**Hand-over note: gas strut for a small car's tailgate**

The customer builds a small hatchback and needs a gas strut that lifts the tailgate once it is unlatched and holds it open. They want 200,000 a year at no more than 4 euros each, ex works. A worn strut is replaced whole.

**Fit**
- Both ends push onto 10 mm ball studs to DIN 71803, already on the car. They go on by hand and come off with a screwdriver.
- Open, the ball centres must stand 345 to 370 mm apart, and the strut itself stops the lid there. Latched shut, they are 225 mm apart, and at least 5 mm of travel must remain.
- The lid's stud is square to the strut. The body's stud leans 20 degrees from square, its neck pointing away from the strut. Seen along the strut, the studs are about a quarter turn apart.
- With the lid open, the lid end is the higher one.
- Nothing may stand outside a 25 mm circle about the line between the balls. Mass is at most 220 g.

**Force and motion**
- Push at full extension, 20 °C: 210 to 270 N.
- Fully pushed in, the gas force may be at most 1.5 times its extended value, or the latch becomes hard to close.
- Let go without a load, it must extend at 0.1 to 0.4 m/s. Closing by hand should meet little damping.
- Rough handling of the lid adds up to 250 N, push or pull, at either end of travel.

**Surroundings**
- -30 to +80 °C, with damp, dust and road salt.
- 30,000 openings.

---

**What the lid asks of the strut**

1. **Load cases.** I aim at 240 N and allow 15 N for seal drag. The worst push is a hot, shut strut with a hand on it. The gas then gives about 420 N (decision 3) and the hand 250 N, so I design both end stops for 700 N. In tension the sockets see only the hand's 250 N.

2. **Stroke from the two ball distances.** Sockets, piston, guide and end plug take 76.5 mm that never telescopes. Shut length is stroke + 76.5 and must stay under 220 mm. Open length is twice the stroke + 76.5 and must reach 345 mm. That allows 134.3 to 143.5 mm. I take 140 mm, which gives 356.5 mm open and 216.5 mm fully in.

**Rod, tube and gas**

3. **An 8 mm rod in an 18 mm tube.** Gas reaches both sides of the piston, so it pushes only on the rod's section. The rod is 7.96 mm, 49.8 mm². At 51 bar: 5.1 × 49.8 − 15 = 239 N.
   - The rod displaces 7 cm³ of about 27.4 cm³ of gas, so force rises by 27.4 / 20.4 = 1.34.
   - Fully in, that is 70 bar absolute. At 80 °C, 70 × 353 / 293 = 84 bar.
   - A 10 mm rod needs only 32 bar. In the 22 mm tube that the 25 mm circle allows, it adds about 38 g of rod and 18 g of tube, some 246 g in all. In an 18 mm tube it is still about 228 g, and the force rises by 1.67.
   - A 6 mm rod needs 90 bar and leaves an M6 end thread no shoulder.
   - A 16 mm tube puts the force rise at about 1.5, with nothing in hand.

4. **A 1 mm wall in S355 steel.** Hoop stress is 8.4 × 17 / 2 = 71 MPa against a yield of 355 MPa.

**Closing a thin tube without grooves**

5. **Two rolled beads and a rolled lip.** Snap rings would need grooves and so a wall of about 1.5 mm. On the same 16 mm bore that adds 40 g and takes the strut to 230 g. Rolling adds no pieces, which also serves the price.
   - The rear bead stops the piston, retains the seal's washer and catches the dust cap.
   - The front bead and the lip clamp the rod guide.
   - Both beads are rolled with seal and piston already inside, so neither has to pass over them.
   - The lip is the tube's weakest section. Pressure on the seal pushes the guide out with 8.4 × 151 = 1.27 kN. Over a lever of 1.65 mm this bends the lip to about 250 MPa.

6. **A welded base plug.** Gas loads it with 8.4 × 201 = 1.69 kN, 32 MPa in the tube wall. It is cold headed in C10C with its M6 stud in one piece. At this volume that wastes less steel than turning from bar.

**Keeping gas in and the rod straight**

7. **Rod down, on the body.** Oil then lies on the seal, and the piston meets it near the end of opening, which slows the lid.

8. **Seal.** A U section in NBR of 85 Shore A opens toward the gas, so pressure spreads its lips. They are moulded 0.43 mm oversize on the rod and 0.45 mm on the bore. A bonded steel washer backs the heel, 0.12 mm clear of the rod. The seal has 0.5 mm of room, so closing the tube does not squeeze it. Nitrogen is charged past the rod lip, which then shuts.

9. **Guide and rod.** The guide is oil-filled sintered bronze, 12 mm long, with 0.04 mm of play. The rod is C45, ground, nitrided in a salt bath, polished and oxidised black. Oiled black oxide alone resists rust and wear less well: under road salt the rod would rust and cut its seal. The thread is cut before nitriding. The spigot is turned after it, 1.5 mm below the nitrided surface, and so stays soft for riveting. Taken as pinned over the full 356.5 mm, it buckles at about 3.2 kN.

**Slow up, easy down**

10. **A floating ring as a check valve.** A fixed orifice would damp the closing hand as much as the lid's rise. Here the bore drags a rubber ring along the piston's small step.
    - Going out, the ring seats on the piston's shoulder. Gas must take a groove of about 0.43 mm² in each piston face, joined by a slot in the bore.
    - Going in, the ring moves 0.8 mm and opens a way past flats, lugs and notches, about 6 mm² at its narrowest.

**Two studs at different angles**

11. **Sockets in PA6-GF30.** They do not rust, and steel is nearly six times as dense. One is straight. The other's head leans 20 degrees, so that its pocket faces the leaning stud and the gas force presses the ball into the closed end. The rod turns in the tube, which lines the sockets up after tightening.

12. **Thread cut in the nylon itself.** This saves a metal insert. Only about 4.8 mm of full thread engages, under one diameter. Two diameters would lengthen each socket by about 7 mm. Between the car's open and shut lengths, the stroke would then have a window of only 2 mm instead of 9 mm, too little for tolerances. Push goes through the shoulders. A pull of 250 N shears the nylon over about 45 mm², 5.5 MPa. Tightening loads it more: 1 Nm gives about 1 / (0.2 × 0.006) = 830 N, or 18 MPa, until the nylon relaxes.

13. **Spring clips.** Each clip's legs lie in 45-degree slots and close behind the ball. A pulled ball presses them onto the slots' faces. A channel under the crown takes a screwdriver.

**Making 200,000 a year**

- Tube: cold-drawn stock, sawn, faced and chamfered for the seal. Black paint goes on the closed strut and cures at 80 °C, which the seal bears.
- Base plug: cold headed, thread and relief rolled.
- Rod: turned, threaded, ground, nitrided, polished and oxidised black; its spigot is turned last.
- Guide and piston: pressed and sintered, so their steps and grooves face the punches.
- Four washers: stamped and tumbled.
- Seal and ring: moulded NBR.
- Cap: injection-moulded PP, with a sloping rib that strips off its core.
- Sockets: injection moulded, then tapped, so the moulds need no unscrewing cores.
- Clips: hardened strip, formed, coated with black zinc flake.
- Bought in: tube, bar, strip, nitrogen, about 2 cm³ of oil per strut, and grease.

**Order of assembly**

1. Weld the plug to the tube and test for leaks.
2. Stack plain washer, piston, ring and notched washer in that order, put the rod's spigot through them, and rivet its end.
3. Slide retainer washer, seal and guide on from the rod's outer end.
4. Dose the oil and bring the tube over the pack.
5. Roll the rear bead, the front bead, then the lip.
6. Charge to 51 bar; check force and speed.
7. Mask rod and stud, paint, and snap on the cap.
8. Grease the sockets, fit their clips, screw them on with 1 Nm and line them up.

**Against the brief**

| Target | Verdict |
|---|---|
| 210 to 270 N | met: 239 N |
| Force rise up to 1.5 | met: 1.34 |
| 345 to 370 mm open | met: 356.5 mm |
| 5 mm left when latched | met: 8.5 mm |
| 25 mm circle | met: about 22 mm, at the angled socket's head |
| 220 g | met: 190 g |
| Ball studs, angles | met: 10.1 mm pockets, one head at 20 degrees |
| Fitting and release by hand | to be tested |
| 0.1 to 0.4 m/s | to be tested; estimate 0.25 to 0.3 m/s |
| Easy closing | to be tested; bypass over ten times the metering groove |
| 250 N of rough handling | to be tested: beads, lip, clips and hot nylon |
| -30 to +80 °C, salt, 30,000 openings | to be tested, with salt on the nitrided rod |
| 4 euros | not costed; served by rolled closures, headed plug and threads in the nylon |

**Weak spots**
- The rod's nitrided skin is thin. Where salt gets through it, rust cuts the seal, and a strut that has lost its gas lets the lid fall. It needs a salt test.
- The socket threads are short, and nylon softens at 80 °C. They need a pull test at that heat, after tightening. If they strip, studs and sockets must grow, at the cost of some of the 9 mm stroke window.
- On its shoulder alone, the rod would press the angled socket with 700 / 15.4 = 45 MPa. Tightening alone already gives about 830 / 15.4 = 54 MPa. The thread shares the push, but creep under both loads has to be worked out before release, and it needs a hot test. If the rod sinks in, a steel washer in a wider recess must spread the load.

design.py (build123d, millimetres) builds the pieces and their assembly, and ends with product, the parts list, where each made piece names the folder of its shop programs. Its other words: bodies: what moves as one, the first standing still; joins: how the copies of a body hold; joints: a tree, each at 0 in the pose drawn; holds_by: the pair that keeps a setting, or hand, or load; flexible: thin and springy; stops: copies that meet at the end of a range; order: each copy with the way it comes from, and how far; show: about six seconds of the product at work; stands: false if it is held, hung or bolted down; set: formed after fitting; tube: a soft hose that may be pinched shut; part_of: the larger machine; yearly: how many are made in a year; spec: the ratings, loads, sizes and flows of such a product.

FILE: design.py
"""Tailgate gas strut, 240 N, with one straight and one angled ball socket. It lies fully extended along Y."""
from collections import namedtuple
from math import cos, pi, radians, sin, sqrt, tan

from build123d import *


FORCE = 240
DRAG = 15  # newtons that seal and ring take off the gas force
LENGTH = 325  # between the feet of the sockets
BASE_ROLL, ROD_ROLL = -25, 65  # the sockets' crowns, from upright

# Pressure tube
TUBE_D, TUBE_L = 18, 177
WALL = 1
LIP_D, LIP_R = 12, 1  # mouth, rolled in over the guide
BEAD_R, BEAD_DEPTH, BEAD_BLEND = 1.2, 1, 0.6  # rolled in twice: behind the seal pack, and onto the guide's neck
BORE = TUBE_D - 2 * WALL

# Base plug
THREAD, PITCH, STUD_L, STUD_CHAMFER = 6, 1, 6.5, 0.7  # M6 studs on plug and rod
RELIEF_D, RELIEF_L = 4.6, 1  # behind each thread
COLLAR_D, COLLAR_L = 11.5, 1.5
FLANGE_R = 2
FLANGE_L = 2.5  # to the weld, which lies flush under the paint
PLUG_D, PLUG_L, PLUG_R = BORE - 0.2, 2.2, 0.4  # spigot in the tube

# Piston rod
ROD_D, ROD_PLAY = 8, 0.04
LEAD_IN, LEAD_L = 0.25, 0.7  # spares the seal's lip
STACK_HOLE, STACK_PLAY = 5, 0.1  # the spigot that carries piston and washers
RIVET_D, RIVET_H, RIVET_R = 7.5, 2.1, 1.5

# Piston stack
WASHER_T, PLAIN_D = 1.5, 14
WASHER_D = 15.4  # the two that meet the bead; smaller than the piston, so that no sheared edge rubs the bore
NOTCHED_T, NOTCHES, NOTCH_W, NOTCH_ROOT, NOTCH_R = 2, 4, 3, 5.5, 0.8
PISTON_D, PISTON_L, STEP_D, STEP_L = BORE - 0.2, 6, 11.5, 2.8
PISTON_FLATS = 14.8  # across the flats by which gas and oil pass its rim
METER_W, METER_DEPTH, METER_DRAFT = 1, 0.4, 10  # a groove in each face, for about 0.25 m/s
PASSAGE_W, PASSAGE_DEPTH = 1.5, 0.8  # slot in the bore between the grooves
RING_D, RING_BORE, RING_L, RING_EDGE = 16.6, 13.4, 2, 0.3  # as moulded; the tube closes it up
LUGS, LUG_D, LUG_BORE = 5, 2, STEP_D + RING_D - BORE + 0.1  # once fitted they centre the piston, with the bypass between them

# Seal pack
GUIDE_D, GUIDE_L, GUIDE_EDGE, GUIDE_LAND = BORE - 0.2, 12, 0.3, 0.2
NECK_D, NECK_L = BORE - 2 * BEAD_DEPTH, 5.5  # the guide's inner end, which a bead grips
SEAL_ROOM = 0.5  # between the seal's lips and the retainer
SEAL_L, SEAL_HEEL, SEAL_SETBACK = 5, 2.5, 0.5  # the rod's lip is set back from the retainer
SEAL_GRIP, SEAL_NOSE, SEAL_LIP, SEAL_ROOT = 0.45, 0.7, 1, 1.6  # lips as moulded, oversize
BACKING_D, BACKING_HOLE, BACKING_T = BORE - 0.2, ROD_D + 0.2, 1  # backs the heel close up to bore and rod
RETAINER_HOLE = 9

# Protective cap
CAP_L, CAP_WALL, CAP_R, CAP_DRAFT = 28, 1.1, 1.5, 0.55
CAP_BORE, CAP_HOLE = TUBE_D - 0.1, 9  # snug at its closed end
RIB_D, RIB_R, RIB_RAMP, RIB_BACK, RIB_SEAT = 17.35, 0.2, 2, 0.55, 0.65  # snaps into the tube's bead; its back slopes, to strip off the core

# Sockets: origin at the ball's centre, tip toward +Y, crown toward +Z
BALL, BALL_PLAY, MOUTH = 10, 0.1, 1.2  # pocket for the 10 mm ball stud of DIN 71803
HEAD_R, HEAD_DEPTH, TIP, TIP_R, EDGE_R = 9, 7, 8.5, 6, 2.5
DRAFT, CORE_DRAFT = 3, 0.6
LEAN = 20  # of the angled socket's head, toward its crown
REACH = 15.5
FOOT_EDGE, SEAM = 2.2, 0.15  # the foot's rounded edge; the parting seam along each side
RECESS_D, RECESS_L = 9, 0.5  # the rod enters the angled socket's foot
Section = namedtuple("Section", "distance radius depth lean")  # of a shank, from its foot toward the ball
STRAIGHT = [Section(REACH, 8, 7.5, 0)]
ANGLED = [Section(REACH + RECESS_L, 8, 8, LEAN), Section(10, 8, 8.5, LEAN), Section(6.5, 8, 7, LEAN - 5)]
PRY_W, PRY_END, PRY_FLOOR = 5.5, 6.5, 7  # screwdriver channel under the clip
DIMPLE_D, DIMPLE_DEPTH = 2, 0.3
GROOVE_W, GROOVE_R, FLAT = 6.4, 8, 7.2  # the clip's seat
SHOULDER = Section(GROOVE_W / 2, HEAD_R, HEAD_DEPTH, 0)
SLOT_ANGLE, SLOT_END = 45, 3  # nearly square to the push of a pulled ball, so that friction locks the legs
SLOT_W = 1  # lets the legs tilt 10 degrees as they open for the ball
CORING_W, CORING_L, CORING_R, CORING_AT, CORING_TOP = 5.2, 4.4, 0.5, 9.7, -3.5  # thins the shank
KEEL, BOSS_D = 2, 2 * THREAD  # rib and thread boss in the coring
HOLE_D, HOLE_L = THREAD - PITCH, 9  # blind, so that the ball bears on a closed seat
TAP_L = HOLE_L - 1.5 * PITCH  # M6 in the nylon itself

# Socket clip
CLIP_W, CLIP_R, CLIP_SPAN = 6, GROOVE_R + 0.3, 90
CLIP_T, CLIP_BEND, CLIP_GAP, CLIP_CORNER = 0.5, 2.4, 7, 0.5  # its ends close behind the ball

# Places along the strut, from the foot of the straight socket
TUBE_AT = COLLAR_L + FLANGE_L
CAP_AT = TUBE_AT + TUBE_L + CAP_WALL - CAP_L
GUIDE_AT = TUBE_AT + TUBE_L - WALL - GUIDE_L
RETAINER_AT = GUIDE_AT - SEAL_L - SEAL_ROOM - WASHER_T
BEAD_CENTRE = TUBE_D / 2 - BEAD_DEPTH + BEAD_R
BEAD_SEAT, CRIMP_SEAT = (round(sqrt((BEAD_R + WALL) ** 2 - (BEAD_CENTRE - d / 2) ** 2), 1) for d in (WASHER_D, GUIDE_D))  # where a rim meets a bead
BEAD_AT, CRIMP_AT = RETAINER_AT - BEAD_SEAT, GUIDE_AT + NECK_L - CRIMP_SEAT
ROD_AT = BEAD_AT - BEAD_SEAT
ROD_L = LENGTH + RECESS_L - ROD_AT
STACK_L = NOTCHED_T + PISTON_L + WASHER_T
PISTON_AT = ROD_AT - NOTCHED_T - PISTON_L
RING_AT = ROD_AT - NOTCHED_T - STEP_L
STROKE = round(ROD_AT - STACK_L - RIVET_H - TUBE_AT - PLUG_L, 2)
RING_FLOAT = round(STEP_L - RING_L, 2)
CAP_FLARE = (CAP_L - CAP_WALL) * tan(radians(CAP_DRAFT))
AXIS_H = CAP_BORE / 2 + CAP_FLARE + CAP_WALL
CHARGE = round(10 * (FORCE + DRAG) / (pi / 4 * ROD_D ** 2))  # bar of nitrogen, with 2 cm3 of oil

UP = (Align.CENTER, Align.CENTER, Align.MIN)
DOWN = (Align.CENTER, Align.CENTER, Align.MAX)


def make_pressure_tube():
    """As closed: one bead stops retainer and piston, the other clamps the guide against the lip."""
    with BuildPart() as tube:
        with BuildSketch(Plane.XZ) as wall:
            Polygon((BORE / 2, 0), (TUBE_D / 2, 0), (TUBE_D / 2, TUBE_L), (LIP_D / 2, TUBE_L),
                    (LIP_D / 2, TUBE_L - WALL), (BORE / 2, TUBE_L - WALL), align=None)  # the seal's lead-in is left off the lip
            fillet(wall.vertices().sort_by_distance((BORE / 2, TUBE_L - WALL))[0], LIP_R)
            fillet(wall.vertices().sort_by_distance((TUBE_D / 2, TUBE_L))[0], LIP_R + WALL)
            beads = [(BEAD_CENTRE, at - TUBE_AT) for at in (BEAD_AT, CRIMP_AT)]
            with Locations(*beads):
                Circle(BEAD_R + WALL)
                Circle(BEAD_R, mode=Mode.SUBTRACT)
            split(bisect_by=Plane.YZ.offset(TUBE_D / 2), keep=Keep.BOTTOM)
            for bead in beads:
                fillet(wall.vertices().sort_by_distance(bead)[:2], BEAD_BLEND)
        revolve(axis=Axis.Z)
    return tube.part


def make_base_plug():
    """The origin is on the collar's face, where the socket seats."""
    with BuildPart() as plug:
        with Locations((0, 0, COLLAR_L)):
            Cylinder(TUBE_D / 2, FLANGE_L, align=UP)
            fillet(plug.edges().sort_by(Axis.Z)[0], FLANGE_R)
            Cylinder(PLUG_D / 2, FLANGE_L + PLUG_L, align=UP)
            fillet(plug.edges().sort_by(Axis.Z)[-1], PLUG_R)
        Cylinder(COLLAR_D / 2, COLLAR_L, align=UP)
        fillet(plug.edges().sort_by(Axis.Z)[0], PLUG_R)
        Cylinder(RELIEF_D / 2, RELIEF_L, align=DOWN)
        with Locations((0, 0, -RELIEF_L)):
            Cylinder(THREAD / 2, STUD_L - RELIEF_L, align=DOWN)
        chamfer(plug.edges().sort_by(Axis.Z)[0], STUD_CHAMFER)
    return plug.part


def make_piston_rod():
    """As riveted over the piston stack; the origin is on the inner shoulder."""
    r = (ROD_D - ROD_PLAY) / 2
    with BuildPart() as rod:
        with BuildSketch(Plane.XZ):
            Polygon((0, 0), (r, 0), (r, ROD_L - LEAD_L), (r - LEAD_IN, ROD_L), (0, ROD_L), align=None)
        revolve(axis=Axis.Z)
        with Locations((0, 0, ROD_L)):
            Cylinder(RELIEF_D / 2, RELIEF_L, align=UP)
        with Locations((0, 0, ROD_L + RELIEF_L)):
            Cylinder(THREAD / 2, STUD_L - RELIEF_L, align=UP)
        chamfer(rod.edges().sort_by(Axis.Z)[-1], STUD_CHAMFER)
        Cylinder((STACK_HOLE - STACK_PLAY) / 2, STACK_L, align=DOWN)
        with Locations((0, 0, -STACK_L)):
            Cylinder(RIVET_D / 2, RIVET_H, align=DOWN)
        fillet(rod.edges().sort_by(Axis.Z)[0], RIVET_R)
    return rod.part


def washer(outside, hole, thickness):
    with BuildPart() as disc:
        with BuildSketch():
            Circle(outside / 2)
            Circle(hole / 2, mode=Mode.SUBTRACT)
        extrude(amount=thickness)
    return disc.part


def make_plain_washer():
    return washer(PLAIN_D, STACK_HOLE, WASHER_T)


def make_retainer_washer():
    return washer(WASHER_D, RETAINER_HOLE, WASHER_T)


def make_backing_washer():
    return washer(BACKING_D, BACKING_HOLE, BACKING_T)


def make_notched_washer():
    """Gas passes through the notches; the teeth stop on the tube's bead."""
    with BuildPart() as disc:
        with BuildSketch() as outline:
            Circle(WASHER_D / 2)
            with PolarLocations(NOTCH_ROOT, NOTCHES):
                Rectangle(WASHER_D, NOTCH_W, align=(Align.MIN, Align.CENTER), mode=Mode.SUBTRACT)
            fillet(outline.vertices(), NOTCH_R)
            Circle(STACK_HOLE / 2, mode=Mode.SUBTRACT)
        extrude(amount=NOTCHED_T)
    return disc.part


def piston_rim():
    """Four lands run in the tube, with the bypass between them."""
    with BuildSketch() as rim:
        Circle(PISTON_D / 2)
        Rectangle(PISTON_FLATS, PISTON_FLATS, mode=Mode.INTERSECT)
    return rim.sketch


def piston_bore():
    with BuildSketch() as bore:
        Circle(STACK_HOLE / 2)
        SlotOverall(STACK_HOLE / 2 + PASSAGE_DEPTH, PASSAGE_W, align=(Align.MIN, Align.CENTER))
    return bore.sketch


def make_piston():
    """The washers roof a groove in each face; with the slot in the bore these meter the gas as the rod comes out."""
    with BuildPart() as piston:
        extrude(piston_rim(), amount=PISTON_L - STEP_L)
        Cylinder(STEP_D / 2, PISTON_L, align=UP)
        for floor, way in ((METER_DEPTH, -1), (PISTON_L - METER_DEPTH, 1)):
            with BuildSketch(Plane((0, 0, floor), x_dir=(1, 0, 0), z_dir=(0, 0, way))):
                Rectangle(PISTON_D, METER_W, align=(Align.MIN, Align.CENTER))
            extrude(amount=METER_DEPTH, taper=-METER_DRAFT, mode=Mode.SUBTRACT)
        extrude(piston_bore(), amount=PISTON_L, mode=Mode.SUBTRACT)
    return piston.part


def make_piston_ring():
    """Rubs the bore and floats on the piston's small step as a check valve."""
    with BuildPart() as ring:
        with BuildSketch():
            Circle(RING_D / 2)
            Circle(RING_BORE / 2, mode=Mode.SUBTRACT)
            with PolarLocations((LUG_BORE + LUG_D) / 2, LUGS):
                Circle(LUG_D / 2)
        extrude(amount=RING_L)
        fillet(ring.edges().filter_by(GeomType.CIRCLE).group_by(SortBy.RADIUS)[-1], RING_EDGE)
    return ring.part


def make_rod_guide():
    """Its head lies between the tube's bead and lip; a chamfer with a land clears the lip's bend."""
    r, land, neck, bore = GUIDE_D / 2, GUIDE_D / 2 - GUIDE_LAND, NECK_D / 2, ROD_D / 2
    with BuildPart() as guide:
        with BuildSketch(Plane.XZ) as wall:
            Polygon((bore, 0), (neck, 0), (neck, NECK_L), (r, NECK_L), (r, GUIDE_L - LIP_R),
                    (land, GUIDE_L - LIP_R), (land - LIP_R, GUIDE_L), (bore, GUIDE_L), align=None)
            chamfer(wall.vertices().group_by(Axis.X)[0], GUIDE_EDGE)
            fillet(wall.vertices().sort_by_distance((neck, NECK_L))[0], GUIDE_EDGE)
        revolve(axis=Axis.Z)
    return guide.part


def make_rod_seal():
    """U section, open toward the gas, moulded onto the backing washer."""
    inner, outer, short = ROD_D / 2, BORE / 2, SEAL_L - SEAL_SETBACK
    with BuildPart() as seal:
        with BuildSketch(Plane.XZ):
            heel = [(BACKING_D / 2, -SEAL_HEEL), (BACKING_D / 2, -BACKING_T), (BACKING_HOLE / 2, -BACKING_T), (BACKING_HOLE / 2, -SEAL_HEEL)]
            rod_lip = [(inner - SEAL_GRIP, SEAL_NOSE - short), (inner, -short), (inner + SEAL_LIP, -short), (inner + SEAL_ROOT, -SEAL_HEEL)]
            bore_lip = [(outer - SEAL_ROOT, -SEAL_HEEL), (outer - SEAL_LIP, -SEAL_L), (outer, -SEAL_L), (outer + SEAL_GRIP, SEAL_NOSE - SEAL_L)]
            Polygon(*heel, *rod_lip, *bore_lip, align=None)
        revolve(axis=Axis.Z)
    return seal.part


def make_protective_cap():
    r, depth, rib = CAP_BORE / 2, CAP_L - CAP_WALL, BEAD_AT + RIB_SEAT - CAP_AT
    with BuildPart() as cap:
        with BuildSketch(Plane.XZ) as wall:
            Polygon((r + CAP_FLARE, 0), (r + CAP_FLARE + CAP_WALL, 0), (r + CAP_WALL, CAP_L),
                    (CAP_HOLE / 2, CAP_L), (CAP_HOLE / 2, depth), (r, depth), align=None)
            fillet(wall.vertices().sort_by_distance((r, depth))[0], CAP_R - CAP_WALL)
            fillet(wall.vertices().sort_by_distance((r + CAP_WALL, CAP_L))[0], CAP_R)
            Polygon((r + CAP_FLARE, rib + RIB_BACK), (RIB_D / 2, rib), (r + CAP_FLARE, rib - RIB_RAMP), align=None)
            fillet(wall.vertices().sort_by_distance((RIB_D / 2, rib))[0], RIB_R)
        revolve(axis=Axis.Z)
    return cap.part


def on_slope(x, distance):
    """The point at x on a line that lies at the slots' angle, this far from the ball's centre."""
    return Vector(x, (x * cos(radians(SLOT_ANGLE)) - distance) / sin(radians(SLOT_ANGLE)))


def plane_of(section):
    """Its normal points from the ball to the socket's foot."""
    return Plane.XZ.rotated((-section.lean, 0, 0)).offset(section.distance)


def seat_of(shank):
    """The face on which a stud's shoulder is tightened."""
    return plane_of(shank[0]._replace(distance=REACH))


def socket_body(shank):
    """D section: a round back and a flat mouth side."""
    with BuildPart() as body:
        with BuildSketch() as plan:
            with Locations((0, -GROOVE_W / 2)):
                Rectangle(2 * HEAD_R, TIP + GROOVE_W / 2, align=(Align.CENTER, Align.MIN))
            fillet(plan.vertices().group_by(Axis.Y)[-1], TIP_R)
        extrude(amount=-HEAD_DEPTH)
        draft(body.faces().sort_by(Axis.Y)[-1], Plane.YX, DRAFT)
        fillet(body.edges().group_by(Axis.Z)[0].sort_by(Axis.Y)[1:], EDGE_R)
        with BuildSketch():
            add(plan.sketch)
            split(bisect_by=Plane.YZ, keep=Keep.BOTTOM)
        revolve(axis=Axis.Y, revolution_arc=180)
        for s in [*shank, SHOULDER]:
            with BuildSketch(plane_of(s)):
                with BuildLine():
                    low = s.radius - s.depth * tan(radians(DRAFT))
                    FilletPolyline((-s.radius, 0), (-low, -s.depth), (low, -s.depth), (s.radius, 0), radius=EDGE_R)
                    CenterArc((0, 0), s.radius, 0, 180)
                make_face()
        loft(ruled=True)
        fillet(body.faces().filter_by(plane_of(shank[0])).sort_by(Axis.Y)[0].edges(), FOOT_EDGE)
    return body.part


def socket_seams(shank):
    """The mould's parting stands as a fine line along each side of the shank."""
    with BuildPart() as seams:
        for s in [*shank, SHOULDER]:
            with BuildSketch(plane_of(s)), Locations((s.radius, 0)):
                RegularPolygon(SEAM, 4)
        loft(ruled=True)
        split(bisect_by=plane_of(shank[0]).offset(-FOOT_EDGE), keep=Keep.BOTTOM)
        mirror(about=Plane.YZ)
    return seams.part


def clip_slots():
    """The flats and sloping slots for the clip's legs; they run out at the tip."""
    end, ledge, outside = on_slope(SLOT_END, BALL / 2), on_slope(FLAT, BALL / 2 + SLOT_W), HEAD_R + 1
    with BuildPart() as slots:
        with BuildSketch(plane_of(SHOULDER)) as slot:
            Polygon(end, end + Vector(SLOT_W, 0).rotate(Axis.Z, -SLOT_ANGLE), ledge, (outside, ledge.Y),
                    (outside, HEAD_R), (FLAT, HEAD_R), on_slope(FLAT, BALL / 2), align=None)
            fillet(slot.vertices().sort_by_distance(on_slope(FLAT, BALL / 2))[0], CLIP_BEND)
        extrude(amount=-(TIP + GROOVE_W), taper=-CORE_DRAFT)
        mirror(about=Plane.YZ)
    return slots.part


def socket_pocket():
    """A hemisphere for the ball, a throat and a tapered mouth."""
    r = (BALL + BALL_PLAY) / 2
    throat = r + (HEAD_DEPTH - MOUTH) * tan(radians(CORE_DRAFT))
    with BuildPart() as pocket:
        with BuildSketch(Plane.YZ):
            with BuildLine():
                dome = CenterArc((0, 0), r, 0, 90)
                Polyline(dome @ 1, (0, -HEAD_DEPTH - MOUTH), (throat + MOUTH, -HEAD_DEPTH - MOUTH), (throat, MOUTH - HEAD_DEPTH), dome @ 0)
            make_face()
        revolve(axis=Axis.Z)
    return pocket.part


def socket_coring(shank):
    """Two pockets under the thread's boss, with a rib between them."""
    foot = plane_of(shank[0])
    with BuildPart() as coring:
        with BuildSketch(Plane.XY.offset(HEAD_R)):
            with Locations((0, -CORING_AT)), GridLocations(CORING_W + KEEL, 0, 2, 1):
                RectangleRounded(CORING_W, CORING_L, CORING_R)
        extrude(amount=-2 * HEAD_R, taper=-CORE_DRAFT)
        split(bisect_by=Plane(foot.origin, z_dir=foot.y_dir).offset(CORING_TOP), keep=Keep.BOTTOM)
        with Locations(foot):
            Hole(BOSS_D / 2, shank[0].distance)
    return coring.part


def pry_channel(lean):
    """Lets a screwdriver under the clip; behind the clip its floor runs parallel to the thread."""
    with BuildPart() as channel:
        with BuildSketch(Plane.XY.offset(PRY_FLOOR)):
            with Locations((0, TIP)):
                SlotOverall(2 * (TIP + PRY_END), PRY_W, rotation=90)
        extrude(amount=HEAD_R, taper=-DRAFT)
        ramp = Plane(Location((0, -GROOVE_W / 2, PRY_FLOOR), (-lean, 0, 0)))
        split(bisect_by=ramp)
        with Locations(ramp.from_local_coords((0, (GROOVE_W + PRY_W) / 2 - PRY_END, -DIMPLE_DEPTH))):
            Cylinder(DIMPLE_D / 2, DIMPLE_D, align=UP)
    return channel.part


def socket(shank, tapped=True):
    with BuildPart() as end:
        add(socket_body(shank))
        add(socket_seams(shank))
        add(clip_slots(), mode=Mode.SUBTRACT)
        with BuildSketch(Plane.XZ):  # the clip's groove over the crown
            Rectangle(2 * GROOVE_R, HEAD_R + 1, align=(Align.CENTER, Align.MIN))
            Circle(GROOVE_R, mode=Mode.SUBTRACT)
        extrude(amount=GROOVE_W / 2, both=True, mode=Mode.SUBTRACT)
        add(pry_channel(shank[0].lean), mode=Mode.SUBTRACT)
        add(socket_pocket(), mode=Mode.SUBTRACT)
        add(socket_coring(shank), mode=Mode.SUBTRACT)
        with Locations(seat_of(shank)):
            if shank[0].distance > REACH:
                Cone((RECESS_D - RECESS_L) / 2, RECESS_D / 2, RECESS_L, align=UP, mode=Mode.SUBTRACT)
            if tapped:
                CounterBoreHole(HOLE_D / 2, THREAD / 2, TAP_L, HOLE_L)
    return end.part


def make_straight_socket():
    return socket(STRAIGHT)


def make_angled_socket():
    return socket(ANGLED)


def clip_corners():
    """The clip's inner face before its bends are rounded, from one end to the other."""
    peak = CLIP_R / cos(radians(CLIP_SPAN / 2))
    side = [Vector(FLAT, peak - FLAT * tan(radians(CLIP_SPAN / 2))), on_slope(FLAT, BALL / 2), on_slope(CLIP_GAP / 2, BALL / 2)]
    return [*(Vector(-p.X, p.Y) for p in reversed(side)), Vector(0, peak), *side]


def make_socket_clip():
    with BuildPart() as clip:
        with BuildSketch(Plane.XZ):
            with BuildLine():
                FilletPolyline(*clip_corners(), radius=[CLIP_BEND, CLIP_BEND, CLIP_R, CLIP_BEND, CLIP_BEND])
                offset(amount=CLIP_T, side=Side.LEFT)
            make_face()
        extrude(amount=CLIP_W / 2, both=True)
        fillet(clip.edges().sort_by(SortBy.LENGTH)[:4], CLIP_CORNER)
    return clip.part


def along(y):
    """Lays a round piece on the strut's axis."""
    return Location((0, y, AXIS_H), (-90, 0, 0))


def over_the_tip(end):
    """A clip's way off its socket: its crown rises out of the groove, then it slides along the slots."""
    return [end.z_axis.direction * (HEAD_R - CLIP_R), end.y_axis.direction * (TIP + GROOVE_W)]


def thread_of(shank):
    """A socket's thread."""
    seat = seat_of(shank)
    return [{"male": False, "d": THREAD, "pitch": PITCH, "from": seat.origin, "to": seat.offset(-TAP_L).origin}]


BASE_END = Location((0, -STRAIGHT[0].distance, AXIS_H), (0, BASE_ROLL, 180))
ROD_END = Location((0, LENGTH + ANGLED[0].distance, AXIS_H), (0, ROD_ROLL, 0)) * Rot(LEAN, 0, 0)

if __name__ == "__main__":
    socket_clip = make_socket_clip()
    assembly = Compound(children=[
        along(TUBE_AT) * make_pressure_tube(),  # Pressure tube-1
        along(0) * make_base_plug(),  # Base plug-1
        along(GUIDE_AT) * make_rod_guide(),  # Rod guide-1
        along(GUIDE_AT) * make_rod_seal(),  # Rod seal-1
        along(GUIDE_AT - BACKING_T) * make_backing_washer(),  # Backing washer-1
        along(RETAINER_AT) * make_retainer_washer(),  # Retainer washer-1
        along(CAP_AT) * make_protective_cap(),  # Protective cap-1
        along(ROD_AT) * make_piston_rod(),  # Piston rod-1
        along(ROD_AT - NOTCHED_T) * make_notched_washer(),  # Notched washer-1
        along(PISTON_AT) * make_piston(),  # Piston-1
        along(RING_AT) * make_piston_ring(),  # Piston ring-1
        along(ROD_AT - STACK_L) * make_plain_washer(),  # Plain washer-1
        BASE_END * make_straight_socket(),  # Straight socket-1
        BASE_END * socket_clip,  # Socket clip-1
        ROD_END * make_angled_socket(),  # Angled socket-1
        ROD_END * socket_clip,  # Socket clip-2
    ])

OUT, IN = [0, 1, 0], [0, -1, 0]
product = {
    "name": "Tailgate gas strut",
    "yearly": 200000,
    "part_of": "car tailgate",
    "stands": False,
    "pieces": {
        "Pressure tube": {"folder": "pressure_tube", "material": "structural steel S355", "finish": "black paint", "set": True},
        "Base plug": {"folder": "base_plug", "material": "cold-heading steel C10C", "finish": "black paint",
                      "threads": [{"male": True, "d": THREAD, "pitch": PITCH, "from": [0, 0, -RELIEF_L], "to": [0, 0, -STUD_L]}]},
        "Rod guide": {"folder": "rod_guide", "material": "sintered bronze", "finish": "bronze"},  # oil-impregnated
        "Rod seal": {"folder": "rod_seal", "material": "rubber NBR", "finish": "black rubber"},  # 85 Shore A
        "Backing washer": {"folder": "backing_washer", "material": "steel DC01", "finish": "phosphated steel"},
        "Retainer washer": {"folder": "retainer_washer", "material": "steel DC01", "finish": "steel"},
        "Protective cap": {"folder": "protective_cap", "material": "PP", "finish": "black plastic"},
        "Piston rod": {"folder": "piston_rod", "material": "steel C45", "finish": "blackened steel", "set": True,  # nitrided, then oxidised black; spigot turned last, so soft
                       "threads": [{"male": True, "d": THREAD, "pitch": PITCH, "from": [0, 0, ROD_L + RELIEF_L], "to": [0, 0, ROD_L + STUD_L]}]},
        "Notched washer": {"folder": "notched_washer", "material": "structural steel S355", "finish": "steel"},
        "Piston": {"folder": "piston", "material": "sintered steel", "finish": "steel"},
        "Piston ring": {"folder": "piston_ring", "material": "rubber NBR", "finish": "black rubber"},
        "Plain washer": {"folder": "plain_washer", "material": "steel DC01", "finish": "steel"},
        "Straight socket": {"folder": "straight_socket", "material": "PA6-GF30", "finish": "black plastic", "threads": thread_of(STRAIGHT)},
        "Angled socket": {"folder": "angled_socket", "material": "PA6-GF30", "finish": "black plastic", "threads": thread_of(ANGLED)},
        "Socket clip": {"folder": "socket_clip", "material": "spring steel", "finish": "blackened steel", "flexible": True},  # black zinc flake
    },
    "bodies": {
        "tube": ["Pressure tube-1"],
        "rod": ["Piston rod-1", "Notched washer-1", "Piston-1", "Plain washer-1", "Angled socket-1", "Socket clip-2"],
        "ring": ["Piston ring-1"],
    },
    "joins": [
        ["Base plug-1", "Pressure tube-1", "weld"],  # gas-tight laser seam all round
        ["Pressure tube-1", "Rod guide-1", "crimp"],  # a bead is rolled onto its neck, then the lip over its head
        ["Rod seal-1", "Backing washer-1", "overmould"],
        *[["Piston rod-1", copy, "stake"] for copy in ("Plain washer-1", "Piston-1", "Notched washer-1")],  # one head rivets the stack against the shoulder
        ["Protective cap-1", "Pressure tube-1", "snap"],
        ["Socket clip-1", "Straight socket-1", "snap"],
        ["Socket clip-2", "Angled socket-1", "snap"],
    ],
    "joints": [
        {"name": "stroke", "type": "turn-slide", "on": "tube", "moves": "rod", "at": [0, GUIDE_AT, AXIS_H], "axis": OUT,
         "range": [-STROKE, 0], "holds_by": "load"},  # the gas drives the rod out
        {"name": "valve", "type": "turn-slide", "on": "rod", "moves": "ring", "at": [0, RING_AT, AXIS_H], "axis": OUT,
         "range": [0, RING_FLOAT], "holds_by": "load"},  # the bore drags the ring open as the rod goes in
    ],
    "stops": [
        {"joint": "stroke.slide", "at": 0, "between": ["Notched washer-1", "Pressure tube-1"]},
        {"joint": "stroke.slide", "at": -STROKE, "between": ["Piston rod-1", "Base plug-1"]},
        {"joint": "valve.slide", "at": 0, "between": ["Piston ring-1", "Piston-1"]},
        {"joint": "valve.slide", "at": RING_FLOAT, "between": ["Piston ring-1", "Notched washer-1"]},
    ],
    "order": [
        {"put": ["Plain washer-1"]},
        {"put": ["Piston-1"], "from": OUT, "travel": 10},
        {"put": ["Piston ring-1"], "from": OUT, "travel": 10},
        {"put": ["Notched washer-1"], "from": OUT, "travel": 10},
        {"put": ["Piston rod-1"], "from": OUT, "travel": 20},  # then riveted
        {"put": ["Retainer washer-1"], "from": OUT, "travel": 185},
        {"group": "seal", "steps": [{"put": ["Backing washer-1"]}, {"put": ["Rod seal-1"], "from": IN, "travel": 10}]},  # moulded on
        {"put": ["@seal"], "from": OUT, "travel": 185},
        {"put": ["Rod guide-1"], "from": OUT, "travel": 185},
        {"group": "cylinder", "steps": [{"put": ["Pressure tube-1"]}, {"put": ["Base plug-1"], "from": IN, "travel": 10}]},
        {"put": ["@cylinder"], "from": IN, "travel": 50},  # with its oil; then rolled shut, charged past the rod and painted
        {"put": ["Protective cap-1"], "from": OUT, "travel": 185},
        {"group": "base end", "steps": [{"put": ["Straight socket-1"]}, {"put": ["Socket clip-1"], "path": over_the_tip(BASE_END)}]},
        {"put": ["@base end"], "from": IN, "travel": 15},  # screwed up to the collar with 1 Nm
        {"group": "rod end", "steps": [{"put": ["Angled socket-1"]}, {"put": ["Socket clip-2"], "path": over_the_tip(ROD_END)}]},
        {"put": ["@rod end"], "from": OUT, "travel": 15},  # screwed up to the shoulder with 1 Nm
    ],
    "show": [
        {"move": {"stroke.slide": -RING_FLOAT, "valve.slide": RING_FLOAT}, "seconds": 0.2},  # the ring stays behind, and opens
        {"move": {"stroke.slide": -STROKE}, "seconds": 2.5},
        {"move": {"stroke.slide": RING_FLOAT - STROKE, "valve.slide": 0}, "seconds": 0.5},
        {"move": {"stroke.slide": 0}, "seconds": 2.8},
    ],
    "spec": {
        "grams": 190,
        "use": "vehicle, outdoor",
        "celsius": [-30, 80],
        "loads": [{"in": "Pressure tube-1", "bar": 84},  # compressed, at 80 C
                  {"joint": "stroke.slide", "newtons": 700}],  # hot gas and a hand together, on the stop
        "flows": [{"of": "nitrogen", "bar": CHARGE, "in": [0, ROD_AT / 2, AXIS_H], "out": [0, BEAD_AT, AXIS_H + NOTCH_ROOT],
                   "open": {"valve.slide": RING_FLOAT}}],  # never quite shut: the metering grooves stay open
    },
}
